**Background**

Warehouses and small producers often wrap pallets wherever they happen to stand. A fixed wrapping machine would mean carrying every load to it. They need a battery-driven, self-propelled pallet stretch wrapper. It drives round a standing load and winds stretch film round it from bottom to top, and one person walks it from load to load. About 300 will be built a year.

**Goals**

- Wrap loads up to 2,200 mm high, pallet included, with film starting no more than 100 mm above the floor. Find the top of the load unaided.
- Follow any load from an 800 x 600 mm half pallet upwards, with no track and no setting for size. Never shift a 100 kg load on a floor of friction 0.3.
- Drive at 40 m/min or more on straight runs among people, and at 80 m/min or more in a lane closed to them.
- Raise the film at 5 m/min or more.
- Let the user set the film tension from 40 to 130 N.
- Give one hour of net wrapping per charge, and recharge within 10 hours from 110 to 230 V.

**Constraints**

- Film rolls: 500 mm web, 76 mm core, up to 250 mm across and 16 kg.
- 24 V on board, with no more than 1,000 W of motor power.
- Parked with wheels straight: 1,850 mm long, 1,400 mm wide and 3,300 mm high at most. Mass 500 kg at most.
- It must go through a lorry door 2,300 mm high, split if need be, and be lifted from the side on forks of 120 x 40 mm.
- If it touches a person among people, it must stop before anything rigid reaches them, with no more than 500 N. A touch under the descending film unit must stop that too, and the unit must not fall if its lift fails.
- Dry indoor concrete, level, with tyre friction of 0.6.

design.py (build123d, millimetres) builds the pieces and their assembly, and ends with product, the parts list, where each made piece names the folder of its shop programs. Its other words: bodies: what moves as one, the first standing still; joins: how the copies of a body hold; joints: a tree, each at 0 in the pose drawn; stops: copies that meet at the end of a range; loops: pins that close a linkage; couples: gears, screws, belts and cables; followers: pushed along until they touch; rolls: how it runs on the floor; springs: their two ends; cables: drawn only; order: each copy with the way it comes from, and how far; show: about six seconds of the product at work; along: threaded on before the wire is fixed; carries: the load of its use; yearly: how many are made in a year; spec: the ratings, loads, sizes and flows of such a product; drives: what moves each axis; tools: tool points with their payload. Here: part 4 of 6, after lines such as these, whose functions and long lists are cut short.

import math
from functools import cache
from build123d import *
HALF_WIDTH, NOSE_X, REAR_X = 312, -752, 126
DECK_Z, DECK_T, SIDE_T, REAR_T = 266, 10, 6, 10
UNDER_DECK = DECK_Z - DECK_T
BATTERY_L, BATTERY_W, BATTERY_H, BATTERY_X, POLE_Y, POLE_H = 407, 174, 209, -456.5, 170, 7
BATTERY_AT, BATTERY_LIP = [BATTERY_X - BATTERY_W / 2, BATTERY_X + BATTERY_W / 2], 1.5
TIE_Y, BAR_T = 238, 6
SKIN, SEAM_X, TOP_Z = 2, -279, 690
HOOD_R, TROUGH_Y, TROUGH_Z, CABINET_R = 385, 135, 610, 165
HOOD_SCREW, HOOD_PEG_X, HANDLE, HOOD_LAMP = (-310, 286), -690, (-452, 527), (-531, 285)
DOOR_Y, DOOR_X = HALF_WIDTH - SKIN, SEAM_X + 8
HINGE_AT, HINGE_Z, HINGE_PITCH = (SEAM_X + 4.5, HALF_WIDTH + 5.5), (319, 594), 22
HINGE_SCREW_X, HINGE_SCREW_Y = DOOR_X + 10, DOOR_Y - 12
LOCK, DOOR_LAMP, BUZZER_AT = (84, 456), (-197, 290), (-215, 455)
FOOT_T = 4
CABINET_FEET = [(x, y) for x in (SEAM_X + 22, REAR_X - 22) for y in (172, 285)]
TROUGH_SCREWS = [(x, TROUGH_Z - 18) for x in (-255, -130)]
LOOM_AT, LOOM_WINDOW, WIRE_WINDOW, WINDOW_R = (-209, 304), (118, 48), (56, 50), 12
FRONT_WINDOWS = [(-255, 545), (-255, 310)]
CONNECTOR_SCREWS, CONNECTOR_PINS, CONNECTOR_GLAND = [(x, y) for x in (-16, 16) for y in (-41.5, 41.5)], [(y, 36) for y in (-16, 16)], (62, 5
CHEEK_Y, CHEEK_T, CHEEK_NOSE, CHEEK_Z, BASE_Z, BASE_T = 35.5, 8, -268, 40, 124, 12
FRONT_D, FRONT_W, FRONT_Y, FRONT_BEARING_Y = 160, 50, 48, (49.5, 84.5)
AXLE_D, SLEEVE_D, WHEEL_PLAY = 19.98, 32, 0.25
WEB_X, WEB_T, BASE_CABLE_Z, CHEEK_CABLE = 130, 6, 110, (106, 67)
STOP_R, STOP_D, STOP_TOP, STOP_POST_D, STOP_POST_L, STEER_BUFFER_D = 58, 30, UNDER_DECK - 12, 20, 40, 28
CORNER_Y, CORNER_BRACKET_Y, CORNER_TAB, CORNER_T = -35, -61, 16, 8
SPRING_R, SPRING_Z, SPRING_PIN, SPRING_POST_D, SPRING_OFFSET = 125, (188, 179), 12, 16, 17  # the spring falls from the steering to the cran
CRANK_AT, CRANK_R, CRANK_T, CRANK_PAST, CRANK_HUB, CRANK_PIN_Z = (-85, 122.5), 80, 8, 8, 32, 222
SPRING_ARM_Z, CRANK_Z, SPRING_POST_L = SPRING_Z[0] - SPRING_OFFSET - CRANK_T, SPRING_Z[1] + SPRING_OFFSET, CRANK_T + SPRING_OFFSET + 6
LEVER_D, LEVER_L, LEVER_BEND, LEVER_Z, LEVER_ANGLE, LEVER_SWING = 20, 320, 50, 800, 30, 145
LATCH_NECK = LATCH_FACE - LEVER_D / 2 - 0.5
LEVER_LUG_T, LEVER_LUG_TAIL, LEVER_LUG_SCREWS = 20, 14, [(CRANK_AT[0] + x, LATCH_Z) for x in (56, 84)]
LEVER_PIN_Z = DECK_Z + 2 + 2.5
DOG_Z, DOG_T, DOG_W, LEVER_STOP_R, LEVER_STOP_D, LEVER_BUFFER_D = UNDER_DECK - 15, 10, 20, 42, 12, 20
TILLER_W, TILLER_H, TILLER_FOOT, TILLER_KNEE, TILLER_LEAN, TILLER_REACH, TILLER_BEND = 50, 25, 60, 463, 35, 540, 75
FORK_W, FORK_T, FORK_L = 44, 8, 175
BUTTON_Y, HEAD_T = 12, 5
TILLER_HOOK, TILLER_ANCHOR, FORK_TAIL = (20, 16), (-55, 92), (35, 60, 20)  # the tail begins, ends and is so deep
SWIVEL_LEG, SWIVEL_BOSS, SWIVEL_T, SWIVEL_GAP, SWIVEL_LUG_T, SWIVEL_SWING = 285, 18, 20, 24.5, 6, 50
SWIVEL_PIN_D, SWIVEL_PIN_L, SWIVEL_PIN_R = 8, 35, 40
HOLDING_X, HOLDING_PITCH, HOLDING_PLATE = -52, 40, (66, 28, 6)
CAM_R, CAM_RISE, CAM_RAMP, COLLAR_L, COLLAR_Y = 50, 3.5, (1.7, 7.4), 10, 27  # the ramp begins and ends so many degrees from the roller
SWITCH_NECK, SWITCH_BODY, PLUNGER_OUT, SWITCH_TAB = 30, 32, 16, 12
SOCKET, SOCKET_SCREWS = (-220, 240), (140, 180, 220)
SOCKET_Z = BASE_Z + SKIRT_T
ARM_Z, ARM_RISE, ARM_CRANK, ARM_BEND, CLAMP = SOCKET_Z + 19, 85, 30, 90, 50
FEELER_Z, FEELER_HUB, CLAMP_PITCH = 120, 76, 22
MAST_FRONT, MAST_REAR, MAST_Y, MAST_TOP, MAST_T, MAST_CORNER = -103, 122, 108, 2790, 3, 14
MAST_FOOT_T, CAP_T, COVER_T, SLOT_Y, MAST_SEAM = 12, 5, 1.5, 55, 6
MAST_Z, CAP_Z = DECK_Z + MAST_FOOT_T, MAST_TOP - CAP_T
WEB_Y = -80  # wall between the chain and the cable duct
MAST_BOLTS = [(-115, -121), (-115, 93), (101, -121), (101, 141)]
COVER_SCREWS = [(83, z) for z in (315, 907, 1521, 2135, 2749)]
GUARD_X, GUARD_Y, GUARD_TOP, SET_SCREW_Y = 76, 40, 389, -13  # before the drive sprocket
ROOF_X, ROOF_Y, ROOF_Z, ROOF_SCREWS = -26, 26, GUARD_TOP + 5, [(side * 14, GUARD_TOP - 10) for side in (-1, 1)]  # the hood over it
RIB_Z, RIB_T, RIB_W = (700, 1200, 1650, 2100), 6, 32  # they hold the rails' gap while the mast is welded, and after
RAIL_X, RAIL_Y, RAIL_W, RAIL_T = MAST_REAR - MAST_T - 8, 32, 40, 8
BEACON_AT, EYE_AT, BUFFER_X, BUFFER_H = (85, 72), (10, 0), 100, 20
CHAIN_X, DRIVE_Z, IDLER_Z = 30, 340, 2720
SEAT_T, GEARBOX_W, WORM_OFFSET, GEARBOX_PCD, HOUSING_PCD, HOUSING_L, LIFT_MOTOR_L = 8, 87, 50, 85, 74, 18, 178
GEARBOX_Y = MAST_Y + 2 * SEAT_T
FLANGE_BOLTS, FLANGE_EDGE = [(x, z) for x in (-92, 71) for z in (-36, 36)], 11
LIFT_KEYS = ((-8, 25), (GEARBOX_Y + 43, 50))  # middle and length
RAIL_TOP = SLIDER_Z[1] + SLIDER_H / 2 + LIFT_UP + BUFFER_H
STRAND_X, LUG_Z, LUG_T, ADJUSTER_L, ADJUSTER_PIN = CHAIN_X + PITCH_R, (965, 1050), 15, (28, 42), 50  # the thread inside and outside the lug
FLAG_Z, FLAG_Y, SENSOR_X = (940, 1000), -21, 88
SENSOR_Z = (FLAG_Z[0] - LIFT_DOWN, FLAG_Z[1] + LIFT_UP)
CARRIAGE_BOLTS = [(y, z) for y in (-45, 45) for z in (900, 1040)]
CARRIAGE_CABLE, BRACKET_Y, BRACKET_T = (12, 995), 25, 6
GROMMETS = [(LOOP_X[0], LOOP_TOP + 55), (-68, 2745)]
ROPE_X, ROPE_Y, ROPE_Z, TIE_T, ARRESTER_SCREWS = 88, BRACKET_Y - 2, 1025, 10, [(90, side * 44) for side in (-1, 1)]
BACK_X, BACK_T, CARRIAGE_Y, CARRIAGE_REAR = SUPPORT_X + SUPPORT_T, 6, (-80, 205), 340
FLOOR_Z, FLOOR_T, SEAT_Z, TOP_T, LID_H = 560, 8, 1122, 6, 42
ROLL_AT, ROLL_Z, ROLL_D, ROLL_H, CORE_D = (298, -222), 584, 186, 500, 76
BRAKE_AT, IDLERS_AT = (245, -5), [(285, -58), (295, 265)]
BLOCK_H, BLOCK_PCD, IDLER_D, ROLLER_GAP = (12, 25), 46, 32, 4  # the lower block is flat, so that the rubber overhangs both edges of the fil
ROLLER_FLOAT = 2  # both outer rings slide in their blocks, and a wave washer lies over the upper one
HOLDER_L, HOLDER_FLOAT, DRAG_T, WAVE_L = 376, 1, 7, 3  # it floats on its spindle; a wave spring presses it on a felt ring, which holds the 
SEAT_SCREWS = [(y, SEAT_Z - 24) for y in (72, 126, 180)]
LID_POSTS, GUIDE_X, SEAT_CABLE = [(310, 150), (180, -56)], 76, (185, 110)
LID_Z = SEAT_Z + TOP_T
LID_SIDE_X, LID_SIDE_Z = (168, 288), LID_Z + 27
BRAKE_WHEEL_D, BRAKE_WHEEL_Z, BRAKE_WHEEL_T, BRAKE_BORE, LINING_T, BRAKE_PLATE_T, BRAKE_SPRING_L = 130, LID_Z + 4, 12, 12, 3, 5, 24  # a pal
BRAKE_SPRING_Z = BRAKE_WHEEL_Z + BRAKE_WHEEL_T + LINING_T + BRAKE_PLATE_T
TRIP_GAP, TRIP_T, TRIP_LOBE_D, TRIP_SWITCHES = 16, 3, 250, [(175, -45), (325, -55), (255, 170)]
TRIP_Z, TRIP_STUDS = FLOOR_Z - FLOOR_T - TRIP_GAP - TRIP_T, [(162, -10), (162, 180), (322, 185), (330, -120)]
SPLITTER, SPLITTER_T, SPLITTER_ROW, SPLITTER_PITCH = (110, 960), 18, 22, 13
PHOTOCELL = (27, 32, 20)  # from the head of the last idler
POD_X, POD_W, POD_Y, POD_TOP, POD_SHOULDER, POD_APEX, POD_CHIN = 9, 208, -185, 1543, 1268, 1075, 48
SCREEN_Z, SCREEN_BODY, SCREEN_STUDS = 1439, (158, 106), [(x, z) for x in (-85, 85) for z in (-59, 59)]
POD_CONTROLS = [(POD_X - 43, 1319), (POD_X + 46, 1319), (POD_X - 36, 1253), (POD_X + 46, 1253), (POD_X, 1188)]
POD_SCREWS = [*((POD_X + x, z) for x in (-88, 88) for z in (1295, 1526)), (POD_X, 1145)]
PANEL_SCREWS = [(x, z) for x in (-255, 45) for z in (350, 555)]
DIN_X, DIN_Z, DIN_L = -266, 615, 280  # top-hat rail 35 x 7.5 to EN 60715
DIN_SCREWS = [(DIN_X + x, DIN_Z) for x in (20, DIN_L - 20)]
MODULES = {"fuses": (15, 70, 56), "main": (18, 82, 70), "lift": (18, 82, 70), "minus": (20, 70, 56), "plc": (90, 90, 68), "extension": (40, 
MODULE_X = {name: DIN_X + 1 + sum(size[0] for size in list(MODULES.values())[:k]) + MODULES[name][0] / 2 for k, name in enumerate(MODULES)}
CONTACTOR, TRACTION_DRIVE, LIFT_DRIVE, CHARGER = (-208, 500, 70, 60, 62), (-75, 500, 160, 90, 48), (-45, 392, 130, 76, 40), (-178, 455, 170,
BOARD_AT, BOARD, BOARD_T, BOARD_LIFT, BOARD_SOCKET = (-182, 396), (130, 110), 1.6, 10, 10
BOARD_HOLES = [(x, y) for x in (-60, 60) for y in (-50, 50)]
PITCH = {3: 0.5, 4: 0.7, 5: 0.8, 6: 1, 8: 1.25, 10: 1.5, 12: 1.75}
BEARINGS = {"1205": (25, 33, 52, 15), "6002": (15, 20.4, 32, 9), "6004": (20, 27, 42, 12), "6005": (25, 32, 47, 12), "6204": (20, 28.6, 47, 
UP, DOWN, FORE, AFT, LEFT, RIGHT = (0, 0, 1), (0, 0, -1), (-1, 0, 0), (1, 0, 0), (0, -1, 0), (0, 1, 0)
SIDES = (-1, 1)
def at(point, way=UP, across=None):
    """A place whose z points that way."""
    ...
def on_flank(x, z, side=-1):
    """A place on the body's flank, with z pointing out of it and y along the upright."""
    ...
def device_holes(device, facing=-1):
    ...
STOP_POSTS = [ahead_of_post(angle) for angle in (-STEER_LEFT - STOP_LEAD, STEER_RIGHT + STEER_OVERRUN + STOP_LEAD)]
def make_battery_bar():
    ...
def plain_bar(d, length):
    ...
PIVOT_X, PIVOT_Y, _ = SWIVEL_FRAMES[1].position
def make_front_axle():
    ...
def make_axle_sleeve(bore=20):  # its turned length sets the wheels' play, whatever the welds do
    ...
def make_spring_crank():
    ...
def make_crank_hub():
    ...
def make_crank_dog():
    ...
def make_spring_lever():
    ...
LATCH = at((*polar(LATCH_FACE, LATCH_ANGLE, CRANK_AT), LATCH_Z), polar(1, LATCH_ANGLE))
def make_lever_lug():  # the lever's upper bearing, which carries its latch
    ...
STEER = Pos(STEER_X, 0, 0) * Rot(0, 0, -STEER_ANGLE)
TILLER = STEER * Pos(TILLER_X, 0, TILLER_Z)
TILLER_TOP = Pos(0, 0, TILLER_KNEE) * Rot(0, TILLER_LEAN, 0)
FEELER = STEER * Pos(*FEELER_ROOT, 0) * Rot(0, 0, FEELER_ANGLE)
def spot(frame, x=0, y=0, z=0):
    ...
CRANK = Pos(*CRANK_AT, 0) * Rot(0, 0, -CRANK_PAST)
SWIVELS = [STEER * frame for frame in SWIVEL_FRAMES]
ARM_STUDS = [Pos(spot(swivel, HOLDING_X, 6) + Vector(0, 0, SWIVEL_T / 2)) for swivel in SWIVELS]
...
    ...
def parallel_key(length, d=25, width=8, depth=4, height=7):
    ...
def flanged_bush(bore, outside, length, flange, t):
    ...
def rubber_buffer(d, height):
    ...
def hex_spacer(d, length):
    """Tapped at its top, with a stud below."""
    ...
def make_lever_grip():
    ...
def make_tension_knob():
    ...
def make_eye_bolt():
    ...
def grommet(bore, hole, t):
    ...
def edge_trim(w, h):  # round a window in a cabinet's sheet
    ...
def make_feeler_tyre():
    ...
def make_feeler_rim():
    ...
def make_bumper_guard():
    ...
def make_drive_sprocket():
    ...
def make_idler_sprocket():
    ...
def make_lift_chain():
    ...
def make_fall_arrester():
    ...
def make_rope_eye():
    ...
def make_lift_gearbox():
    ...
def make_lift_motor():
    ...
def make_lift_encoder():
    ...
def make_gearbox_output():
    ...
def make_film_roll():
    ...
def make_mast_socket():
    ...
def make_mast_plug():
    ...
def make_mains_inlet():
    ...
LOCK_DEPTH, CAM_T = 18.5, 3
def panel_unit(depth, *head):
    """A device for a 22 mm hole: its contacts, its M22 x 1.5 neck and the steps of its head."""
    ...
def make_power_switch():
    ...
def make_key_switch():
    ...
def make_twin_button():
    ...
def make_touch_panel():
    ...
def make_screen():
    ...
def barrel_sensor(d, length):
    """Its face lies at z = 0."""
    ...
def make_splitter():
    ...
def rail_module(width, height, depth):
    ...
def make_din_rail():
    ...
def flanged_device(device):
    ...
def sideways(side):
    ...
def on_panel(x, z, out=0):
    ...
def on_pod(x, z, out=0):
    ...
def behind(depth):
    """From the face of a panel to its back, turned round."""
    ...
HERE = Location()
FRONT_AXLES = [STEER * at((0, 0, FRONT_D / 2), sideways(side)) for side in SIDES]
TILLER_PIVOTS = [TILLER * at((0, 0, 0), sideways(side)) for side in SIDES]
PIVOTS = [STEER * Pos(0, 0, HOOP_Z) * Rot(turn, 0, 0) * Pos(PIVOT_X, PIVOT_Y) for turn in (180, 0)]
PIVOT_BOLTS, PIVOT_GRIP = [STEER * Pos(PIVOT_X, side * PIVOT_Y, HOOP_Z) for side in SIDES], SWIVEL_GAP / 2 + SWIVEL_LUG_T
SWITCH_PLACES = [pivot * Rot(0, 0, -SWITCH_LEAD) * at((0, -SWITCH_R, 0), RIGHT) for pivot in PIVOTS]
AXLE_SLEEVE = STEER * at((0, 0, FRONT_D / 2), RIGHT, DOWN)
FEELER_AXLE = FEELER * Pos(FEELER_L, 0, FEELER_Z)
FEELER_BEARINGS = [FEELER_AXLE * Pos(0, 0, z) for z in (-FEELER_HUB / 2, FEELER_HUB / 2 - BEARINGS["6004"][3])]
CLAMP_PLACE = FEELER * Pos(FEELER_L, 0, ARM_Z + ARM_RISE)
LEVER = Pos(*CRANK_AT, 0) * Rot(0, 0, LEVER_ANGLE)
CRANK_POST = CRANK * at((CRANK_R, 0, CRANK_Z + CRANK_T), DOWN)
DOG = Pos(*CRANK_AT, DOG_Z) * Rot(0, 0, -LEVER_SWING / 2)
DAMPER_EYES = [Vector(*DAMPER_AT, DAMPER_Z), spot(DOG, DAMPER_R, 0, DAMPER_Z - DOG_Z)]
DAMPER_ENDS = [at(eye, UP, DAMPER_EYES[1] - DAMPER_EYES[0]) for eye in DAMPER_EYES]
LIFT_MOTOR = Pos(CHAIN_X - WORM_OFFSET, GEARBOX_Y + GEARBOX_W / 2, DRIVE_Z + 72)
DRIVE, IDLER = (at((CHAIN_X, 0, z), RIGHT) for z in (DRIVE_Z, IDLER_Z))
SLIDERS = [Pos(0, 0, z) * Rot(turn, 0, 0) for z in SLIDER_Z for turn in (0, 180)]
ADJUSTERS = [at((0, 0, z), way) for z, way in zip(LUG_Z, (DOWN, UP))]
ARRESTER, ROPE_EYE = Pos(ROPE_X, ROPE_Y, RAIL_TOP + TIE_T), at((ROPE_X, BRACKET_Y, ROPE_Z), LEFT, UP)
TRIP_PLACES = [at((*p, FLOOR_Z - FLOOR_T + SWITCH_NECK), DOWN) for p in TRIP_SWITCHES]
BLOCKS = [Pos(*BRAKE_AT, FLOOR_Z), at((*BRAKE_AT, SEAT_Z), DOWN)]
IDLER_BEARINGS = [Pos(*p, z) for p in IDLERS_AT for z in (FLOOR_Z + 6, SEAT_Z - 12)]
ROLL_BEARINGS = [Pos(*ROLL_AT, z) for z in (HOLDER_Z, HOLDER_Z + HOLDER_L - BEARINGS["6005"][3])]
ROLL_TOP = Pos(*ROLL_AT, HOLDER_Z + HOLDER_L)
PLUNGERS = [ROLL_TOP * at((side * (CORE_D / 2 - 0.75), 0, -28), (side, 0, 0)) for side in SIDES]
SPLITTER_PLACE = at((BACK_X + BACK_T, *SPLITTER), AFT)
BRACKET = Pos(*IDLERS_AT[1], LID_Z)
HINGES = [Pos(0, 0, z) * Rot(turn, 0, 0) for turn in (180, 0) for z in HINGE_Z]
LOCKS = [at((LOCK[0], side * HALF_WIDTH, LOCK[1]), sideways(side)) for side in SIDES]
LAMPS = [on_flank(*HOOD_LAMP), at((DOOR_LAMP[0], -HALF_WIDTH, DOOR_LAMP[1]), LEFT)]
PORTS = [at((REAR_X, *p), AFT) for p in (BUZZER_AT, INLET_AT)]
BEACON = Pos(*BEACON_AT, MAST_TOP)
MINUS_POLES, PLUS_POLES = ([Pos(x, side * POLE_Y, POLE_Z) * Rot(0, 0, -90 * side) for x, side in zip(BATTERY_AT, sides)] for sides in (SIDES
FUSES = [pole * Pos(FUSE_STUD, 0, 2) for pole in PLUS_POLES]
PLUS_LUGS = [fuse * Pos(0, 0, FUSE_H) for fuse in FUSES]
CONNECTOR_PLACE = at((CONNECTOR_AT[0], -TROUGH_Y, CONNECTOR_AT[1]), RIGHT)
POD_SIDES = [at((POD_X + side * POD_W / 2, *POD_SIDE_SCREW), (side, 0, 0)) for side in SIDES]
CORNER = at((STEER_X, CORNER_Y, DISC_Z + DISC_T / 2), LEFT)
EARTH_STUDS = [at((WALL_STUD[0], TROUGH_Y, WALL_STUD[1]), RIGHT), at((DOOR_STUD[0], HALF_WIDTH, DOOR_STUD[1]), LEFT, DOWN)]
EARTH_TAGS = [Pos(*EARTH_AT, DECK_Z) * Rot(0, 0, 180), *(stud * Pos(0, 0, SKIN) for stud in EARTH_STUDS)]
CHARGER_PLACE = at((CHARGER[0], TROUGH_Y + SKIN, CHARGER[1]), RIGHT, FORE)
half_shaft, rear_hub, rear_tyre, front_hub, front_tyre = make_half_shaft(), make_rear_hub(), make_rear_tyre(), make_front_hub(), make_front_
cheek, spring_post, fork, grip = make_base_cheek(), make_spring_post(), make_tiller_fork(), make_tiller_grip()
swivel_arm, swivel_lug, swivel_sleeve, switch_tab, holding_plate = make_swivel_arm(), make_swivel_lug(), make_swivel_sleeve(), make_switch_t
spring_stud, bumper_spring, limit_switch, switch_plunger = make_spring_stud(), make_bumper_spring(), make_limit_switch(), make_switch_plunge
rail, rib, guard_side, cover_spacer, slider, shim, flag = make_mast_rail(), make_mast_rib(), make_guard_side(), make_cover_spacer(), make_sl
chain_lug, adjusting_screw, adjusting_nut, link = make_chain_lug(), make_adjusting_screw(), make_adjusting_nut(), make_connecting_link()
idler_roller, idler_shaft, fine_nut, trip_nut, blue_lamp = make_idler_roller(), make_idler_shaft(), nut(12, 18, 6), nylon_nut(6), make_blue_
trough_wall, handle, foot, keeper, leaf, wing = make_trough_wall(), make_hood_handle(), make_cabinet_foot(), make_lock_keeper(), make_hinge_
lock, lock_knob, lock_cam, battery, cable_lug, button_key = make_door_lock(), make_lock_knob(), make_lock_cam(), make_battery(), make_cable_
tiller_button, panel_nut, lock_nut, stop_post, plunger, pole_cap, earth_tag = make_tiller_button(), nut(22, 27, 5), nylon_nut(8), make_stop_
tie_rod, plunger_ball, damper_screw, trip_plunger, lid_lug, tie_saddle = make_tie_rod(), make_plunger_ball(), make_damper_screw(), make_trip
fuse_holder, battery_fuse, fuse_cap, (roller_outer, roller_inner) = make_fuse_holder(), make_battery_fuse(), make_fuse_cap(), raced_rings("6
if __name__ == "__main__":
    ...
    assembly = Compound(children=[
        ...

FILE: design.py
        STEER * Pos(0, SPRING_R, SPRING_ARM_Z) * spring_post,  # Spring post-1
        *[STEER * at((CHEEK_CABLE[0], side * (CHEEK_Y + CHEEK_T), CHEEK_CABLE[1]), sideways(side)) * grommet(10, 14, CHEEK_T) for side in SIDES],  # Cheek grommet
        AXLE_SLEEVE * make_axle_sleeve(),  # Axle sleeve-1
        AXLE_SLEEVE * make_front_axle(),  # Front axle-1
        AXLE_SLEEVE * at((AXLE_D / 2 + 8, 0, 0), AFT) * set_screw(6, 8),  # Axle screw-1
        *[axle * front_hub for axle in FRONT_AXLES],  # Front hub
        *[axle * front_tyre for axle in FRONT_AXLES],  # Front tyre
        *[place * outer_ring("6004") for place in [axle * Pos(0, 0, y) for axle in FRONT_AXLES for y in FRONT_BEARING_Y] + FEELER_BEARINGS],  # Wheel bearing outer
        *[place * inner_ring("6004") for place in [axle * Pos(0, 0, y) for axle in FRONT_AXLES for y in FRONT_BEARING_Y] + FEELER_BEARINGS],  # Wheel bearing inner
        *[axle * Pos(0, 0, FRONT_BEARING_Y[1] + BEARINGS["6004"][3] + WHEEL_PLAY + 0.05) * circlip(19, 1.2) for axle in FRONT_AXLES],  # Wheel circlip
        *[Pos(*p, DECK_Z - STOP_POST_L) * ring(STOP_POST_D + 0.1, STEER_BUFFER_D, 25) for p in STOP_POSTS],  # Steering buffer
        CORNER * barrel_sensor(12, 50),  # Corner sensor-1
        *[CORNER * Pos(0, 0, CORNER_Y - CORNER_BRACKET_Y) * place * fine_nut for place in (behind(0), Pos(0, 0, CORNER_T))],  # Fine nut

        at((*CRANK_AT, UNDER_DECK), DOWN) * flanged_bush(LEVER_D + 0.1, 25.04, DECK_T, 30, 3),  # Crank bush-1
        CRANK * Pos(0, 0, CRANK_Z) * make_spring_crank(),  # Spring crank-1
        LEVER * Pos(0, 0, CRANK_Z) * make_crank_hub(),  # Crank hub-1
        DOG * make_crank_dog(),  # Crank dog-1
        CRANK_POST * spring_post,  # Spring post-2
        CRANK_POST * Pos(0, 0, SPRING_POST_L) * ring(6.4, 24, 2),  # Loop washer-1
        CRANK_POST * Pos(0, 0, SPRING_POST_L + 2) * button_screw(6, 12),  # Loop screw-1
        LEVER * make_spring_lever(),  # Spring lever-1
        LEVER * at((-CRANK_HUB / 2, 0, CRANK_PIN_Z), AFT) * plain_bar(8, CRANK_HUB),  # Crank pin-1
        LEVER * Pos(0, 0, DECK_Z) * ring(LEVER_D + 0.1, 26, 2),  # Lever washer-1
        LEVER * at((-13, 0, LEVER_PIN_Z), AFT) * plain_bar(5, 26),  # Lever pin-1
        LEVER * at((LEVER_L, 0, LEVER_Z), AFT) * make_lever_grip(),  # Lever grip-1
        HERE * make_lever_lug(),  # Lever lug-1
        *[at((x, MAST_Y + LEVER_LUG_TAIL, z), RIGHT) * cap_screw(6, 25) for x, z in LEVER_LUG_SCREWS],  # Lug screw
        *[at((x, MAST_Y - MAST_T, z), LEFT) * clinch_nut(6) for x, z in LEVER_LUG_SCREWS],  # Lug nut
        LATCH * make_latch_body(),  # Latch body-1
        LATCH * make_latch_pin(),  # Latch pin-1
        DAMPER_ENDS[0] * make_damper(),  # Damper-1
        DAMPER_ENDS[1] * make_damper_rod(),  # Damper rod-1
        *[at((eye.X, eye.Y, DOG_Z), DOWN) * damper_screw for eye in DAMPER_EYES],  # Damper screw
        at(STEERING_SPRING_ENDS[0], STEERING_SPRING_ENDS[1] - STEERING_SPRING_ENDS[0]) * make_steering_spring(),  # Steering spring-1

        TILLER * make_tiller_tube(),  # Tiller tube-1
        *[TILLER * Pos(0, side * (TILLER_W + FORK_T) / 2, 0) * fork for side in SIDES],  # Tiller fork
        TILLER * make_strike_plate(),  # Strike plate-1
        TILLER * at((TILLER_HOOK[0], -TILLER_W / 2, TILLER_HOOK[1]), RIGHT) * make_spring_bar(),  # Spring bar-1
        *[TILLER * TILLER_TOP * Rot(0, 0, turn) * grip for turn in (180, 0)],  # Tiller grip
        TILLER * TILLER_TOP * Pos(0, 0, TILLER_REACH) * make_tiller_head(),  # Tiller head-1
        *[TILLER * TILLER_TOP * Pos(0, side * BUTTON_Y, TILLER_REACH + HEAD_T) * tiller_button for side in SIDES],  # Tiller button
        *[pivot * Pos(0, 0, TILLER_W / 2 + FORK_T) * flanged_bush(16, 20.04, FORK_T, 26, 2) for pivot in TILLER_PIVOTS],  # Tiller bush
        TILLER_PIVOTS[1] * make_tiller_pin(),  # Tiller pin-1
        *[pivot * Pos(0, 0, CHEEK_Y + CHEEK_T) * button_screw(8, 20) for pivot in TILLER_PIVOTS],  # Pivot screw
        at(TILLER_SPRING_ENDS[0], TILLER_SPRING_ENDS[1] - TILLER_SPRING_ENDS[0], UP) * make_tiller_spring(),  # Tiller spring-1

        STEER * make_bumper_hoop(),  # Bumper hoop-1
        STEER * make_bumper_guard(),  # Bumper guard-1
        *[on_hoop(swivel) * holding_plate for swivel in SWIVELS],  # Holding plate
        *[on_hoop(swivel, side * HOLDING_PITCH / 2, HOLDING_PLATE[2]) * sunk_screw(6, 16) for swivel in SWIVELS for side in SIDES],  # Hoop screw
        *[swivel * swivel_arm for swivel in SWIVELS],  # Swivel arm
        *[swivel * Pos(0, -SWIVEL_PIN_R, -SWIVEL_PIN_L / 2) * plain_bar(SWIVEL_PIN_D, SWIVEL_PIN_L) for swivel in SWIVELS],  # Swivel stop pin
        *[swivel * at((0, 0, up * SWIVEL_T / 2), (0, 0, up)) * flanged_bush(16, 20.04, FORK_T, 26, 2) for swivel in SWIVELS for up in SIDES],  # Swivel bush
        *[pivot * Pos(0, 0, up * (SWIVEL_GAP + SWIVEL_LUG_T) / 2) * swivel_lug for pivot in PIVOTS for up in SIDES],  # Swivel lug
        *[pivot * swivel_sleeve for pivot in PIVOT_BOLTS],  # Swivel sleeve
        *[pivot * behind(PIVOT_GRIP) * hex_bolt(8, 50) for pivot in PIVOT_BOLTS],  # Swivel screw
        *[pivot * Pos(0, 0, PIVOT_GRIP) * lock_nut for pivot in PIVOT_BOLTS],  # Swivel nut
        *[pivot * at((WEB_X - PIVOT_X, -COLLAR_Y, 0), FORE) * rubber_buffer(20, COLLAR_L) for pivot in PIVOTS],  # Damping collar
        *[place * spring_stud for place in ARM_STUDS + SKIRT_STUDS],  # Spring stud
        *[at(a, b - a) * bumper_spring for a, b in BUMPER_SPRING_ENDS],  # Bumper spring
        *[place * Pos(0, 0, SWITCH_TAB) * switch_tab for place in SWITCH_PLACES],  # Switch tab
        *[place * limit_switch for place in SWITCH_PLACES],  # Bumper switch
        *[place * Pos(0, 0, SWITCH_TAB) * face * fine_nut for face in (behind(0), Pos(0, 0, SWIVEL_LUG_T)) for place in SWITCH_PLACES],  # Fine nut
        *[place * switch_plunger for place in SWITCH_PLACES],  # Switch plunger

        FEELER * make_feeler_socket(),  # Feeler socket-1
        FEELER * make_feeler_arm(),  # Feeler arm-1
        *[FEELER * Pos(x, 0, ARM_Z + ARM_SECTION[0] / 2 + 25) * hex_bolt(8, 25) for x in SOCKET_SCREWS],  # Feeler screw
        *[FEELER * Pos(x, 0, SOCKET_Z + SOCKET_SECTION[1]) * nut(8, 14, 6.5) for x in SOCKET_SCREWS],  # Weld nut
        *[FEELER * Pos(x, 0, SOCKET_Z + SOCKET_SECTION[1] + 6.5) * nut(8) for x in SOCKET_SCREWS],  # Feeler nut
        CLAMP_PLACE * make_feeler_clamp(),  # Feeler clamp-1
        *[CLAMP_PLACE * at((12.475 + 20, 0, side * CLAMP_PITCH / 2), AFT) * cap_screw(8, 20) for side in SIDES],  # Clamp screw
        FEELER_BEARINGS[0] * make_feeler_spindle(),  # Feeler spindle-1
        FEELER_AXLE * make_feeler_rim(),  # Feeler rim-1
        FEELER_AXLE * make_feeler_tyre(),  # Feeler tyre-1
        FEELER_BEARINGS[0] * Pos(0, 0, -1.25) * circlip(19, 1.2),  # Wheel circlip-3

        HERE * make_mast_foot(),  # Mast foot-1
        HERE * make_mast_column(),  # Mast column-1
        HERE * make_mast_web(),  # Mast web-1
        *[Pos(RAIL_X + RAIL_T / 2, side * (RAIL_Y + RAIL_W / 2), MAST_Z) * rail for side in SIDES],  # Mast rail
        *[Pos(0, 0, z) * rib for z in RIB_Z],  # Mast rib
        HERE * make_cable_divider(),  # Cable divider-1
        HERE * make_mast_tie(),  # Mast tie-1
        HERE * make_mast_cap(),  # Mast cap-1
        HERE * make_guard_plate(),  # Guard plate-1
        HERE * make_guard_roof(),  # Guard roof-1
        *[Pos(0, side * (ROOF_Y + SKIN / 2), 0) * guard_side for side in SIDES],  # Guard side
        *[at((GUARD_X + MAST_T + SKIN, y, z), AFT) * button_screw(4, 6) for y, z in ROOF_SCREWS],  # Guard screw
        DRIVE * Pos(0, 0, MAST_Y) * make_gearbox_seat(),  # Gearbox seat-1
        *[at((x, WEB_Y, z), LEFT) * cover_spacer for x, z in COVER_SCREWS],  # Cover spacer
        HERE * make_mast_cover(),  # Mast cover-1
        *[at((x, -MAST_Y, z), LEFT) * button_screw(6, 12) for x, z in COVER_SCREWS],  # Cover screw
        HERE * make_head_cover(),  # Head cover-1
        *[at((MAST_REAR + COVER_T, y, z), AFT) * button_screw(4, 6) for y, z in HEAD_COVER_SCREWS],  # Head cover screw
        *[Pos(*p, MAST_Z) * cap_screw(10, 25) for p in MAST_BOLTS],  # Mast screw
        *[at((BUFFER_X, 0, z), way) * rubber_buffer(40, BUFFER_H) for z, way in ((MAST_Z, UP), (RAIL_TOP, DOWN))],  # Lift buffer
        Pos(*EYE_AT, MAST_TOP) * make_eye_bolt(),  # Eye bolt-1
        at((EYE_AT[0], EYE_AT[1], CAP_Z), DOWN) * nut(10),  # Eye nut-1
        BEACON * panel_unit(20, (44, 8), (30, 22), (56, 40)),  # Beacon base-1
        BEACON * Pos(0, 0, 70) * ring(48, 54, 75),  # Beacon lens-1
        BEACON * Pos(0, 0, 145) * plain_bar(57, 36),  # Beacon cap-1
        BEACON * behind(CAP_T) * panel_nut,  # Beacon nut-1

        DRIVE * Pos(0, 0, GEARBOX_Y) * make_lift_gearbox(),  # Lift gearbox-1
        LIFT_MOTOR * make_lift_motor(),  # Lift motor-1
        LIFT_MOTOR * Pos(0, 0, LIFT_MOTOR_L) * make_lift_encoder(),  # Lift encoder-1
        DRIVE * Pos(0, 0, GEARBOX_Y) * make_gearbox_output(),  # Gearbox output-1
        DRIVE * Pos(0, 0, GEARBOX_Y - SEAT_T) * make_gearbox_flange(),  # Gearbox flange-1
        *[DRIVE * at((*p, GEARBOX_Y - SEAT_T), DOWN) * sunk_screw(8, 20) for p in GEARBOX_SCREWS],  # Gearbox screw
        *[DRIVE * Pos(*p, GEARBOX_Y) * cap_screw(8, 16) for p in FLANGE_BOLTS],  # Flange screw
        DRIVE * make_lift_shaft(),  # Lift shaft-1
        DRIVE * Pos(0, 0, LIFT_KEYS[0][0]) * parallel_key(LIFT_KEYS[0][1]),  # Sprocket key-1
        DRIVE * Pos(0, 0, LIFT_KEYS[1][0]) * parallel_key(LIFT_KEYS[1][1]),  # Gearbox key-1
        DRIVE * make_drive_sprocket(),  # Drive sprocket-1
        DRIVE * at((25.5, 0, SET_SCREW_Y), AFT) * set_screw(6, 10),  # Sprocket screw-1
        at((CHAIN_X, WEB_Y, DRIVE_Z), LEFT) * make_lift_bearing_housing(),  # Lift bearing housing-1
        DRIVE * Pos(0, 0, LIFT_SHAFT_END) * outer_ring("1205"),  # Lift bearing outer-1
        DRIVE * Pos(0, 0, LIFT_SHAFT_END) * inner_ring("1205"),  # Lift bearing inner-1
        *[place * circlip(23.9, 1.2) for place in (DRIVE * Pos(0, 0, LIFT_SHAFT_END - 1.25), ROLL_TOP * Pos(0, 0, WAVE_L))],  # Shaft circlip
        *[at((x, WEB_Y - HOUSING_L, z), LEFT) * ring(6.4, 17, 3) for x, z in HOUSING_SCREWS],  # Housing washer
        *[at((x, WEB_Y - HOUSING_L - 3, z), LEFT) * button_screw(6, 30) for x, z in HOUSING_SCREWS],  # Housing screw
        *[at((x, WEB_Y + MAST_T, z), RIGHT) * clinch_nut(6) for x, z in HOUSING_SCREWS],  # Housing nut
        IDLER * make_idler_axle(),  # Idler axle-1
        IDLER * Pos(0, 0, BEARINGS["6204"][3] / 2) * make_idler_spacer(),  # Idler spacer-1
        IDLER * make_idler_sprocket(),  # Idler sprocket-1
        IDLER * Pos(0, 0, -BEARINGS["6204"][3] / 2) * outer_ring("6204"),  # Idler bearing outer-1
        IDLER * Pos(0, 0, -BEARINGS["6204"][3] / 2) * inner_ring("6204"),  # Idler bearing inner-1
        IDLER * Pos(0, 0, MAST_Y) * button_screw(8, 20),  # Idler axle screw-1
        Pos(CHAIN_X, 0, DRIVE_Z) * make_lift_chain(),  # Lift chain-1
        ARRESTER * make_fall_arrester(),  # Fall arrester-1
        *[at((*p, RAIL_TOP), DOWN) * cap_screw(6, 20) for p in ARRESTER_SCREWS],  # Arrester screw
        *[at((SENSOR_X, FLAG_Y - 7, z), LEFT) * barrel_sensor(18, 66) for z in SENSOR_Z],  # Lift sensor
        *[at((SENSOR_X, y, z), way) * nut(18, 24, 4) for y, way in ((WEB_Y + MAST_T, RIGHT), (WEB_Y, LEFT)) for z in SENSOR_Z],  # Sensor nut
        *[at((x, WEB_Y, z), LEFT) * grommet(8, 16.5, MAST_T) for x, z in GROMMETS],  # Grommet

        *[place * slider for place in SLIDERS],  # Slider
        *[place * shim for place in SLIDERS],  # Slider shim
        HERE * make_carriage_support(),  # Carriage support-1
        *[at((BACK_X, y, z), AFT) * sunk_screw(6, 35) for y, z in SLIDER_SCREWS],  # Slider screw
        *[place * chain_lug for place in ADJUSTERS],  # Chain lug
        *[place * Pos(STRAND_X, 0, 0) * adjusting_screw for place in ADJUSTERS],  # Adjusting screw
        *[place * at((STRAND_X, 0, up * LUG_T / 2), (0, 0, up)) * adjusting_nut for place in ADJUSTERS for up in SIDES],  # Adjusting nut
        *[place * Pos(STRAND_X, 0, ADJUSTER_PIN) * link for place in ADJUSTERS],  # Connecting link
        *[Pos(0, 0, z) * flag for z in FLAG_Z],  # Sensing plate
        HERE * make_cable_bracket(),  # Cable bracket-1
        ROPE_EYE * make_rope_eye(),  # Rope eye-1
        ROPE_EYE * Pos(0, 0, 4) * cap_screw(8, 10),  # Rope screw-1

        HERE * make_carriage_back(),  # Carriage back-1
        HERE * make_carriage_floor(),  # Carriage floor-1
        *[at((BACK_X + BACK_T, y, z), AFT) * cap_screw(8, 16) for y, z in CARRIAGE_BOLTS],  # Carriage screw
        at((BACK_X + BACK_T, *CARRIAGE_CABLE), AFT) * grommet(10, 14, BACK_T),  # Carriage grommet-1
        Pos(*SEAT_CABLE, SEAT_Z + TOP_T) * grommet(10, 14, TOP_T),  # Carriage grommet-2
        HERE * make_trip_plate(),  # Trip plate-1
        *[Pos(*p, TRIP_Z) * plain_bar(6, 35) for p in TRIP_STUDS],  # Trip stud
        *[Pos(*p, FLOOR_Z) * trip_nut for p in TRIP_STUDS],  # Trip nut
        *[place * limit_switch for place in TRIP_PLACES],  # Trip switch
        *[place * trip_plunger for place in TRIP_PLACES],  # Trip plunger
        *[Pos(*p, FLOOR_Z) * fine_nut for p in TRIP_SWITCHES],  # Fine nut
        SPLITTER_PLACE * make_splitter(),  # Splitter-1
        SPLITTER_PLACE * Pos(0, 0, SPLITTER_T) * cap_screw(4, 25),  # Splitter screw-1
        HERE * make_upper_seat(),  # Upper seat-1
        *[Pos(x, 0, 0) * lid_lug for x in LID_SIDE_X],  # Lid lug
        *[at((BACK_X + BACK_T + TOP_T, y, z), AFT) * cap_screw(6, 12) for y, z in SEAT_SCREWS],  # Seat screw
        BLOCKS[0] * make_roller_foot(),  # Roller foot-1
        BLOCKS[1] * make_roller_block(),  # Roller block-1
        *[at((*p, FLOOR_Z - FLOOR_T), DOWN) * button_screw(5, 16) for p in BLOCK_SCREWS],  # Block screw
        *[Pos(*p, LID_Z) * button_screw(5, 16) for p in BLOCK_SCREWS],  # Block screw
        *[place * Pos(0, 0, height - BEARINGS["6002"][3]) * roller_outer for place, height in zip(BLOCKS, BLOCK_H)],  # Roller bearing outer
        *[place * Pos(0, 0, height - BEARINGS["6002"][3]) * roller_inner for place, height in zip(BLOCKS, BLOCK_H)],  # Roller bearing inner
        BLOCKS[1] * Pos(0, 0, BLOCK_H[1] - BEARINGS["6002"][3] - ROLLER_FLOAT) * ring(27, 31.5, ROLLER_FLOAT),  # Wave washer-1
        Pos(*BRAKE_AT, ROLLER_Z[0]) * make_brake_roller(),  # Brake roller-1
        Pos(*BRAKE_AT, ROLLER_Z[0]) * make_roller_sleeve(),  # Roller sleeve-1
        at((*BRAKE_AT, ROLLER_Z[0]), DOWN) * make_lower_journal(),  # Lower journal-1
        Pos(*BRAKE_AT, ROLLER_Z[1]) * make_brake_shaft(),  # Brake shaft-1
        Pos(*BRAKE_AT, BRAKE_WHEEL_Z) * make_brake_wheel(),  # Brake wheel-1
        Pos(*BRAKE_AT, ROLLER_Z[1] + BRAKE_KEY[0]) * parallel_key(*BRAKE_KEY[1:], 4),  # Brake key-1
        Pos(*BRAKE_AT, BRAKE_WHEEL_Z + BRAKE_WHEEL_T) * ring(4.3, 20, 1.25),  # Brake washer-1
        Pos(*BRAKE_AT, BRAKE_WHEEL_Z + BRAKE_WHEEL_T + 1.25) * button_screw(4, 10),  # Brake screw-1
        Pos(*BRAKE_AT, BRAKE_WHEEL_Z + BRAKE_WHEEL_T) * ring(96, 128, LINING_T),  # Brake lining-1
        Pos(*BRAKE_AT, BRAKE_SPRING_Z - BRAKE_PLATE_T) * make_brake_plate(),  # Brake plate-1
        *[Pos(*p, SEAT_Z) * plain_bar(6, 35) for p in GUIDE_PINS],  # Guide pin
        Pos(*BRAKE_AT, BRAKE_SPRING_Z) * make_brake_spring(),  # Brake spring-1
        HERE * make_carriage_lid(),  # Carriage lid-1
        at((IDLERS_AT[1][0] + PHOTOCELL[0], CARRIAGE_Y[1], LID_Z + PHOTOCELL[2]), RIGHT) * grommet(6, 10.5, SKIN),  # Lid grommet-1
        Pos(*BRAKE_AT, LID_Z + LID_H) * make_tension_seat(),  # Tension seat-1
        Pos(*BRAKE_AT, BRAKE_SPRING_Z + BRAKE_SPRING_L) * make_tension_screw(),  # Tension screw-1

        Pos(*BRAKE_AT, BRAKE_SPRING_Z + BRAKE_SPRING_L + 42) * make_tension_knob(),  # Tension knob-1
        *[Pos(*p, LID_Z) * hex_spacer(5, LID_H - SKIN) for p in LID_POSTS],  # Lid post
        *[Pos(*p, LID_Z + LID_H) * button_screw(5, 10) for p in LID_POSTS],  # Lid screw
        *[at((x, CARRIAGE_Y[0], LID_SIDE_Z), LEFT) * button_screw(5, 10) for x in LID_SIDE_X],  # Lid screw
        *[Pos(*p, FLOOR_Z) * idler_shaft for p in IDLERS_AT],  # Idler shaft
        *[Pos(*p, FLOOR_Z + 6) * idler_roller for p in IDLERS_AT],  # Idler roller
        *[place * outer_ring("6901") for place in IDLER_BEARINGS],  # Small bearing outer
        *[place * inner_ring("6901") for place in IDLER_BEARINGS],  # Small bearing inner
        *[at((*p, FLOOR_Z - FLOOR_T), DOWN) * button_screw(6, 20) for p in IDLERS_AT],  # Lower idler screw
        *[Pos(*p, LID_Z + lift) * button_screw(6, 16) for p, lift in zip(IDLERS_AT, (0, SKIN))],  # Upper idler screw
        BRACKET * make_photocell_bracket(),  # Photocell bracket-1
        BRACKET * at((PHOTOCELL[0], PHOTOCELL[1] + 28, PHOTOCELL[2]), LEFT) * barrel_sensor(18, 56),  # Photocell-1
        *[BRACKET * at((PHOTOCELL[0], PHOTOCELL[1] + y, PHOTOCELL[2]), way) * nut(18, 24, 4) for y, way in ((SKIN, RIGHT), (0, LEFT))],  # Sensor nut
        Pos(*ROLL_AT, FLOOR_Z) * make_roll_spindle(),  # Roll spindle-1
        *[place * outer_ring("6005") for place in ROLL_BEARINGS],  # Shaft bearing outer
        *[place * inner_ring("6005") for place in ROLL_BEARINGS],  # Shaft bearing inner
        ROLL_TOP * ring(25.2, 32, WAVE_L),  # Wave spring-1
        ROLL_BEARINGS[0] * Pos(0, 0, BEARINGS["6005"][3]) * make_shaft_tube(),  # Shaft tube-1
        Pos(*ROLL_AT, FLOOR_Z) * ring(76, 108, DRAG_T),  # Drag ring-1
        at((*ROLL_AT, FLOOR_Z - FLOOR_T), DOWN) * hex_bolt(12, 25),  # Spindle screw-1
        Pos(*ROLL_AT, HOLDER_Z) * make_roll_seat(),  # Roll seat-1
        Pos(*ROLL_AT, HOLDER_TUBE_Z) * make_roll_tube(),  # Roll tube-1
        ROLL_TOP * make_roll_head(),  # Roll head-1
        *[place * plunger for place in PLUNGERS],  # Spring plunger
        *[place * plunger_ball for place in PLUNGERS],  # Plunger ball
        Pos(*ROLL_AT, ROLL_Z) * ring(CORE_D, CORE_D + 10, ROLL_H),  # Film core-1
        Pos(*ROLL_AT, ROLL_Z) * make_film_roll(),  # Film roll-1

        HERE * make_pod_face(),  # Pod face-1
        HERE * make_pod_wall(),  # Pod wall-1
        HERE * make_pod_roof(),  # Pod roof-1
        *[at((x, -MAST_Y, z), LEFT) * hex_spacer(5, -POD_Y - MAST_Y - SKIN) for x, z in POD_SCREWS],  # Pod post
        *[at((x, COVER_T - MAST_Y, z), RIGHT) * nut(5) for x, z in POD_SCREWS],  # Pod nut
        *[on_pod(*p) * button_screw(5, 10) for p in POD_SCREWS],  # Pod screw
        *[place * button_screw(4, 10) for place in POD_SIDES],  # Pod side screw
        *[place * behind(SKIN) * tie_saddle for place in POD_SIDES],  # Tie saddle
        *[place * behind(SKIN + 2) * nut(4) for place in POD_SIDES],  # Saddle nut
        on_pod(POD_X, SCREEN_Z) * make_touch_panel(),  # Touch panel-1
        on_pod(POD_X, SCREEN_Z) * make_screen(),  # Screen-1
        *[on_pod(POD_X + x, SCREEN_Z + z) * behind(SKIN) * nut(4) for x, z in SCREEN_STUDS],  # Screen nut
        on_pod(*POD_CONTROLS[0]) * make_power_switch(),  # Power switch-1
        on_pod(*POD_CONTROLS[1]) * panel_unit(42, (30, 8), (23, 3)),  # Reset button-1
        on_pod(*POD_CONTROLS[2]) * make_key_switch(),  # Key switch-1
        on_pod(*POD_CONTROLS[3]) * make_twin_button(),  # Twin button-1
        on_pod(*POD_CONTROLS[3], 9) * button_key,  # Start key-1
        on_pod(*POD_CONTROLS[3], 9) * Rot(0, 0, 180) * button_key,  # Halt key-1
        on_pod(*POD_CONTROLS[4]) * ring(22.5, 62, 1),  # Stop legend-1
        on_pod(*POD_CONTROLS[4], 1) * panel_unit(48, (29, 12), (20, 6), (38, 8), (38, 5, 28)),  # Stop button-1
        *[on_pod(*p) * behind(SKIN) * panel_nut for p in POD_CONTROLS],  # Pod ring

        HERE * make_left_cabinet(),  # Left cabinet-1
        HERE * make_right_cabinet(),  # Right cabinet-1
        HERE * make_left_cabinet_wall(),  # Left cabinet wall-1
        HERE * make_right_cabinet_wall(),  # Right cabinet wall-1
        *[Pos(x, side * y, DECK_Z) * Rot(0, 0, 180 * (x > 0)) * foot for side in SIDES for x, y in CABINET_FEET],  # Cabinet foot
        *[Pos(x, side * y, DECK_Z + FOOT_T) * cap_screw(6, 12) for side in SIDES for x, y in CABINET_FEET],  # Cabinet screw
        *[at((0, side * (HALF_WIDTH - LOCK_DEPTH + 0.5), LOCK[1]), sideways(side)) * keeper for side in SIDES],  # Lock keeper
        HERE * make_trough_cover(),  # Trough cover-1
        *[at((x, side * (TROUGH_Y + SKIN), z), sideways(side)) * button_screw(4, 8) for side in SIDES for x, z in TROUGH_SCREWS],  # Trough screw
        *[at((x, side * (TROUGH_Y - SKIN), z), sideways(-side)) * clinch_nut(4) for side in SIDES for x, z in TROUGH_SCREWS],  # Sheet nut
        *[at((x, TROUGH_Y, z), LEFT) * clinch_nut(4) for x, z in device_holes(CHARGER, 1)],  # Sheet nut
        *[CONNECTOR_PLACE * Pos(*p, 0) * behind(SKIN) * clinch_nut(4) for p in CONNECTOR_SCREWS],  # Sheet nut
        CONNECTOR_PLACE * make_mast_socket(),  # Mast socket-1
        *[CONNECTOR_PLACE * Pos(*p, 4) * button_screw(4, 10) for p in CONNECTOR_SCREWS],  # Connector screw
        CONNECTOR_PLACE * make_mast_plug(),  # Mast plug-1
        *[at((SEAM_X, *p), FORE) * edge_trim(*WIRE_WINDOW) for p in FRONT_WINDOWS],  # Window trim
        *[at((LOOM_AT[0], side * TROUGH_Y, LOOM_AT[1]), sideways(-side)) * edge_trim(*LOOM_WINDOW) for side in SIDES],  # Loom trim
        HERE * make_left_door(),  # Left door-1
        HERE * make_right_door(),  # Right door-1
        *[place * leaf for place in HINGES],  # Hinge leaf
        *[place * wing for place in HINGES],  # Hinge wing
        *[place * at((SEAM_X, HINGE_SCREW_Y, up * HINGE_PITCH / 2), FORE) * button_screw(4, 6) for place in HINGES for up in SIDES],  # Leaf screw
        *[place * at((HINGE_SCREW_X, DOOR_Y, up * HINGE_PITCH / 2), LEFT) * button_screw(4, 6) for place in HINGES for up in SIDES],  # Wing screw
        *[place * lock for place in LOCKS],  # Door lock
        *[place * lock_knob for place in LOCKS],  # Lock knob
        *[place * behind(SKIN) * panel_nut for place in LOCKS],  # Lock nut
        *[place * Pos(0, 0, -LOCK_DEPTH) * lock_cam for place in LOCKS],  # Lock cam
        *[place * behind(LOCK_DEPTH + CAM_T) * button_screw(5, 8) for place in LOCKS],  # Lock screw
        PORTS[0] * panel_unit(36, (30, 6), (22, 3)),  # Buzzer-1
        PORTS[1] * make_mains_inlet(),  # Mains inlet-1
        PORTS[0] * behind(SKIN) * panel_nut,  # Port nut-1
        *[place * blue_lamp for place in LAMPS],  # Blue lamp
        *[place * behind(SKIN + 0.1 * (place is LAMPS[0])) * panel_nut for place in LAMPS],  # Lamp nut

        HERE * make_hood_skin(),  # Hood skin-1
        HERE * make_left_hood_side(),  # Left hood side-1
        HERE * make_right_hood_side(),  # Right hood side-1
        *[Pos(0, side * (TROUGH_Y + SKIN / 2), 0) * trough_wall for side in SIDES],  # Trough wall
        HERE * make_trough_floor(),  # Trough floor-1
        *[on_flank(*HANDLE, side) * handle for side in SIDES],  # Hood handle
        *[on_flank(*HOOD_SCREW, side) * button_screw(6, 10) for side in SIDES],  # Hood screw

        *[Pos(x, 0, DECK_Z) * battery for x in BATTERY_AT],  # Battery
        *[Pos(BATTERY_X, side * TIE_Y, UNDER_DECK + 240) * tie_rod for side in SIDES],  # Tie rod
        Pos(BATTERY_X, 0, DECK_Z + BATTERY_H) * make_battery_bar(),  # Battery bar-1
        *[Pos(BATTERY_X, side * TIE_Y, DECK_Z + BATTERY_H + BAR_T) * lock_nut for side in SIDES],  # Tie nut
        *[place * fuse_holder for place in PLUS_POLES],  # Fuse holder
        *[place * battery_fuse for place in FUSES],  # Battery fuse
        *[place * Pos(9, 0, 0) * cable_lug for place in MINUS_POLES + PLUS_LUGS],  # Cable lug
        *[place * Pos(0, 0, 2) * hex_bolt(8, 16) for place in MINUS_POLES + PLUS_POLES],  # Pole screw
        *[place * Pos(0, 0, 2) * nut(8) for place in PLUS_LUGS],  # Fuse nut
        *[place * Pos(0, 0, -POLE_H) * pole_cap for place in MINUS_POLES],  # Pole cap
        *[place * Pos(0, 0, -POLE_H) * fuse_cap for place in PLUS_POLES],  # Fuse cap
        CHARGER_PLACE * flanged_device(CHARGER),  # Charger-1
        *[at((x, TROUGH_Y + SKIN + 3, z), RIGHT) * button_screw(4, 8) for x, z in device_holes(CHARGER, 1)],  # Charger screw
        *[place * earth_tag for place in EARTH_TAGS],  # Earth tag
        EARTH_TAGS[0] * Pos(0, 0, 1) * cap_screw(6, 12),  # Earth screw-1
        *[place * plain_bar(6, 12) for place in EARTH_STUDS],  # Earth stud
        *[place * Pos(0, 0, 1) * nut(6) for place in EARTH_TAGS[1:]],  # Earth nut
        *[at((x, -TROUGH_Y - SKIN, z), LEFT) * cover_spacer for x, z in PANEL_SCREWS],  # Cover spacer
        HERE * make_fixing_plate(),  # Fixing plate-1
        *[on_panel(*p) * button_screw(6, 12) for p in PANEL_SCREWS],  # Panel screw
        on_panel(DIN_X, DIN_Z) * make_din_rail(),  # DIN rail-1
        *[on_panel(*p, 1) * button_screw(4, 6) for p in DIN_SCREWS],  # Rail screw
        on_panel(MODULE_X["fuses"], DIN_Z) * rail_module(*MODULES["fuses"]),  # Fuse block-1
        on_panel(MODULE_X["main"], DIN_Z) * rail_module(*MODULES["main"]),  # Main breaker-1
        on_panel(MODULE_X["lift"], DIN_Z) * rail_module(*MODULES["lift"]),  # Lift breaker-1
        on_panel(MODULE_X["minus"], DIN_Z) * rail_module(*MODULES["minus"]),  # Minus block-1
        on_panel(MODULE_X["plc"], DIN_Z) * rail_module(*MODULES["plc"]),  # PLC-1
        on_panel(MODULE_X["extension"], DIN_Z) * rail_module(*MODULES["extension"]),  # Extension module-1
        on_panel(MODULE_X["analogue"], DIN_Z) * rail_module(*MODULES["analogue"]),  # Analogue module-1
        on_panel(MODULE_X["safety"], DIN_Z) * rail_module(*MODULES["safety"]),  # Safety relay-1
        on_panel(*CONTACTOR[:2]) * flanged_device(CONTACTOR),  # Contactor-1
        on_panel(*TRACTION_DRIVE[:2]) * flanged_device(TRACTION_DRIVE),  # Traction controller-1
        on_panel(*LIFT_DRIVE[:2]) * flanged_device(LIFT_DRIVE),  # Lift controller-1
        *[on_panel(*p, 3) * button_screw(4, 8) for device in (CONTACTOR, TRACTION_DRIVE, LIFT_DRIVE) for p in device_holes(device)],  # Device screw
        *[on_panel(*BOARD_AT) * Pos(*p, 0) * hex_spacer(3, BOARD_LIFT) for p in BOARD_HOLES],  # Board post
        on_panel(*BOARD_AT, BOARD_LIFT) * make_interface_board(),  # Interface board-1
        *[on_panel(*BOARD_AT, BOARD_LIFT + BOARD_T) * Pos(*p, 0) * cap_screw(3, 6) for p in BOARD_HOLES],  # Board screw
    ])


# ---------------------------------------------------------------- product

GREY, NAVY, DARK, BLACK, ZINC = "#888c8e paint", "#1e2050 paint", "#55585a paint", "black plastic", "zinc steel"
STEEL, SHEET, TURNING, SHAFTING, ALLOY = "mild steel S235", "steel DC01", "free-cutting steel 11SMnPb30", "steel C45", "aluminium 6061-T6"
TRANSAXLE = "transaxle gearbox 25:1 with differential, DC motor 24 V 500 W IP54 and spring brake 24 V 6 N m with hand release and sensor"
GEARMOTOR = "worm gearbox size 50, 80:1, with DC motor 24 V 340 W IP54, spring brake 24 V 12 W and encoder 24 V, each on its own plug"
CHAIN = "roller chain 08B-1 cut to length, with two connecting links and M12 anchor bolts class 8.8 with nuts"
ARRESTER_NAME = "self-retracting load arrester for 60 kg, with 3 m of steel rope and eye"
DAMPER_NAME = "hydraulic damper 22 x 100 stroke with eyes, 1800 N, 50 mm/s at 1000 N outwards, free inwards"
LATCH_NAME = "sprung indexing plunger M12 x 1.5, hardened pin 8 x 8"
ROLLER_SWITCH, PLUNGER_SWITCH = (f"{kind} limit switch 24 V, two positive-opening break contacts" for kind in ("roller plunger", "long-overtravel plunger"))


def thread(male, d, a, b, pitch=0):
    """Between two points, or two heights on z."""
    a, b = (list(p) if isinstance(p, tuple) else [0, 0, p] for p in (a, b))
    return {"male": male, "d": d, "pitch": pitch or PITCH[d], "from": a, "to": b}


def made(material, finish, *names, **more):
    return {name: {"folder": name.lower().replace(" ", "_"), "material": material, "finish": finish, **more} for name in names}


def bought(name, finish, grams, *threads, **more):
    return {"bought": name, "finish": finish, "grams": grams, **({"threads": list(threads)} if threads else {}), **more}


def standard(size, *names, **more):
    return {name: {"bought": size, **more} for name in names}


def copies(name, *numbers):
    """copies("Pin", 3) are the first three, copies("Pin", 2, 4) the second to the fourth."""
    first, last = numbers if len(numbers) == 2 else (1, *(numbers or (1,)))
    return [f"{name}-{k}" for k in range(first, last + 1)]


def single(*names):
    return [f"{name}-1" for name in names]


def each(k, *names):
    return [f"{name}-{k}" for name in names]


def joined(how, base, *others):
    return [[other, base, how] for other in others]


def paired(how, firsts, seconds):
    return [[a, b, how] for a, b in zip(firsts, seconds)]


def listed(vector):
    return [round(v, 4) for v in Vector(vector)]


def turned_by(frame, way):
    return listed(spot(frame, *way) - spot(frame))


def put(what, way=None, travel=100, frame=HERE):
    step = {"put": [what] if isinstance(what, str) else what}
    if isinstance(way, list):
        return {**step, "path": [turned_by(frame, move) for move in way]}
    return {**step, "from": turned_by(frame, way), "travel": travel} if way else step


def group(name, *steps):
    return {"group": name, "steps": list(steps)}


def bearing(name, k):
    return [f"{name} outer-{k}", f"{name} inner-{k}"]


def joint(name, kind, on, moves, place, axis=UP, **more):
    return {"name": name, "type": kind, "on": on, "moves": moves, "at": listed(spot(place)), "axis": turned_by(place, axis), **more}


M22, M22_NUT = thread(True, 22, 0, -14, 1.5), bought("panel nut M22 x 1.5", BLACK, 4, thread(False, 22, 0, 5, 1.5), material="PA6")
HAND, HOOP, TRIPS = {1: "left", 2: "right"}, single("Bumper hoop", "Bumper guard"), dict(enumerate(TRIP_PLACES, 1))

pieces = {
    **made(STEEL, GREY, "Deck", threads=[thread(False, 8, (BATTERY_X, side * TIE_Y, DECK_Z), (BATTERY_X, side * TIE_Y, UNDER_DECK)) for side in SIDES]),
    **made(STEEL, GREY, "Left side", "Right side", "Nose plate", "Rear plate", "Front pocket", "Rear pocket", "Bulkhead", "Axle bearer", "Axle saddle", "Head tube", "Hood lug", "Damper post",
           "Lever stop", "Stop post", "Guard plate", "Base plate", "Base cheek", "Cross bar", "Stop pin", "Skirt", "Skirt top", "Skirt web", "Feeler socket", "Feeler arm", "Feeler clamp", "Tiller tube", "Tiller fork", "Spring bar",
           "Tiller head", "Tiller grip", "Mast foot", "Mast column", "Mast web", "Mast rail", "Mast tie", "Mast cap", "Gearbox seat", "Cover spacer", "Cabinet foot", "Spring post", "Spring crank", "Crank hub",
           "Crank dog", "Spring arm", "Corner bracket", "Axle sleeve", "Swivel lug", "Switch tab", "Mast rib", "Buffer tab", "Strike plate"),
    **made("structural steel S355", GREY, "Steering post"),
    **made(SHEET, GREY, "Mast cover", "Head cover", "Left cabinet", "Right cabinet", "Left cabinet wall", "Right cabinet wall", "Lock keeper", "Trough cover", "Left door", "Right door", "Cable divider", "Guard roof", "Guard side"),
    **made(SHEET, NAVY, "Hood skin", "Left hood side", "Right hood side", "Trough wall", "Trough floor", "Pod face", "Pod wall", "Pod roof", "Carriage lid", "Trip plate"),
    **made(STEEL, NAVY, "Carriage back", "Upper seat", "Lid lug"),
    **made(STEEL, NAVY, "Carriage floor", threads=[thread(False, 12, (*p, FLOOR_Z), (*p, FLOOR_Z - FLOOR_T), 1) for p in TRIP_SWITCHES]),
    **made(STEEL, NAVY, "Tension seat", threads=[thread(False, 12, 11.75, 29)]),
    **made(STEEL, "black paint", "Carriage support", "Chain lug", "Sensing plate", "Cable bracket"),
    **made(STEEL, ZINC, "Battery bar", "Brake plate", "Idler spacer", "Shaft tube", "Head spacer", "Disc spacer", "Corner disc", "Swivel arm", "Holding plate", "Battery stop", "Gearbox flange"),
    **made(STEEL, ZINC, "Lever lug", threads=[thread(False, 12, tuple(listed(spot(LATCH))), tuple(listed(spot(LATCH, z=-LATCH_NECK))), 1.5)]),
    **made(SHEET, ZINC, "Slider shim", "Photocell bracket"),
    **made("galvanised steel DX51D", ZINC, "Fixing plate"),
    **made(TURNING, ZINC, "Hub cap", "Swivel sleeve", "Idler shaft", "Lower journal", "Brake shaft"),
    **made("structural steel S355", ZINC, "Spring lever"),
    **made(TURNING, ZINC, "Tension screw", threads=[thread(True, 12, 8, 42), thread(True, 8, 44.5, 55)]),
    **made(SHAFTING, ZINC, "Front axle", "Tiller pin", "Feeler spindle", "Lift shaft", "Idler axle", "Roll spindle"),
    **made(SHAFTING, "steel", "Brake wheel"),
    **made(ALLOY, "aluminium", "Lift bearing housing", "Brake roller", "Idler roller", "Roll tube"),
    **made(ALLOY, "#202022 anodised aluminium", "Roller foot", "Roller block", "Roll seat", "Roll head"),
    **made("acetal (POM)", "white plastic", "Slider"),
    **made("rubber NBR", "#9a958c rubber", "Roller sleeve"),
    **made("spring steel", "black paint", "Bumper hoop"),
    **made("spring steel", "blackened steel", "Steering spring", "Tiller spring", "Bumper spring", "Brake spring"),
    **made("FR4", "green", "Interface board"),

    **standard("ISO4762 M10x25", "Mast screw", "Saddle screw"), **standard("ISO7380 M10x16", "Rear screw"), **standard("ISO10642 M8x20", "Gearbox screw"), **standard("ISO4762 M8x20", "Clamp screw"),
    **standard("ISO4762 M8x16", "Carriage screw", "Flange screw"), **standard("ISO4762 M8x10", "Rope screw"), **standard("ISO4762 M6x20", "Arrester screw"), **standard("ISO4762 M6x12", "Cabinet screw", "Earth screw", "Seat screw"),
    **standard("ISO4762 M4x25", "Splitter screw"), **standard("CLINCH M6", "Housing nut", "Lug nut"), **standard("CLINCH M4", "Sheet nut"), **standard("STUD M6x12", "Earth stud"), **standard("STUD M6x35", "Trip stud"),
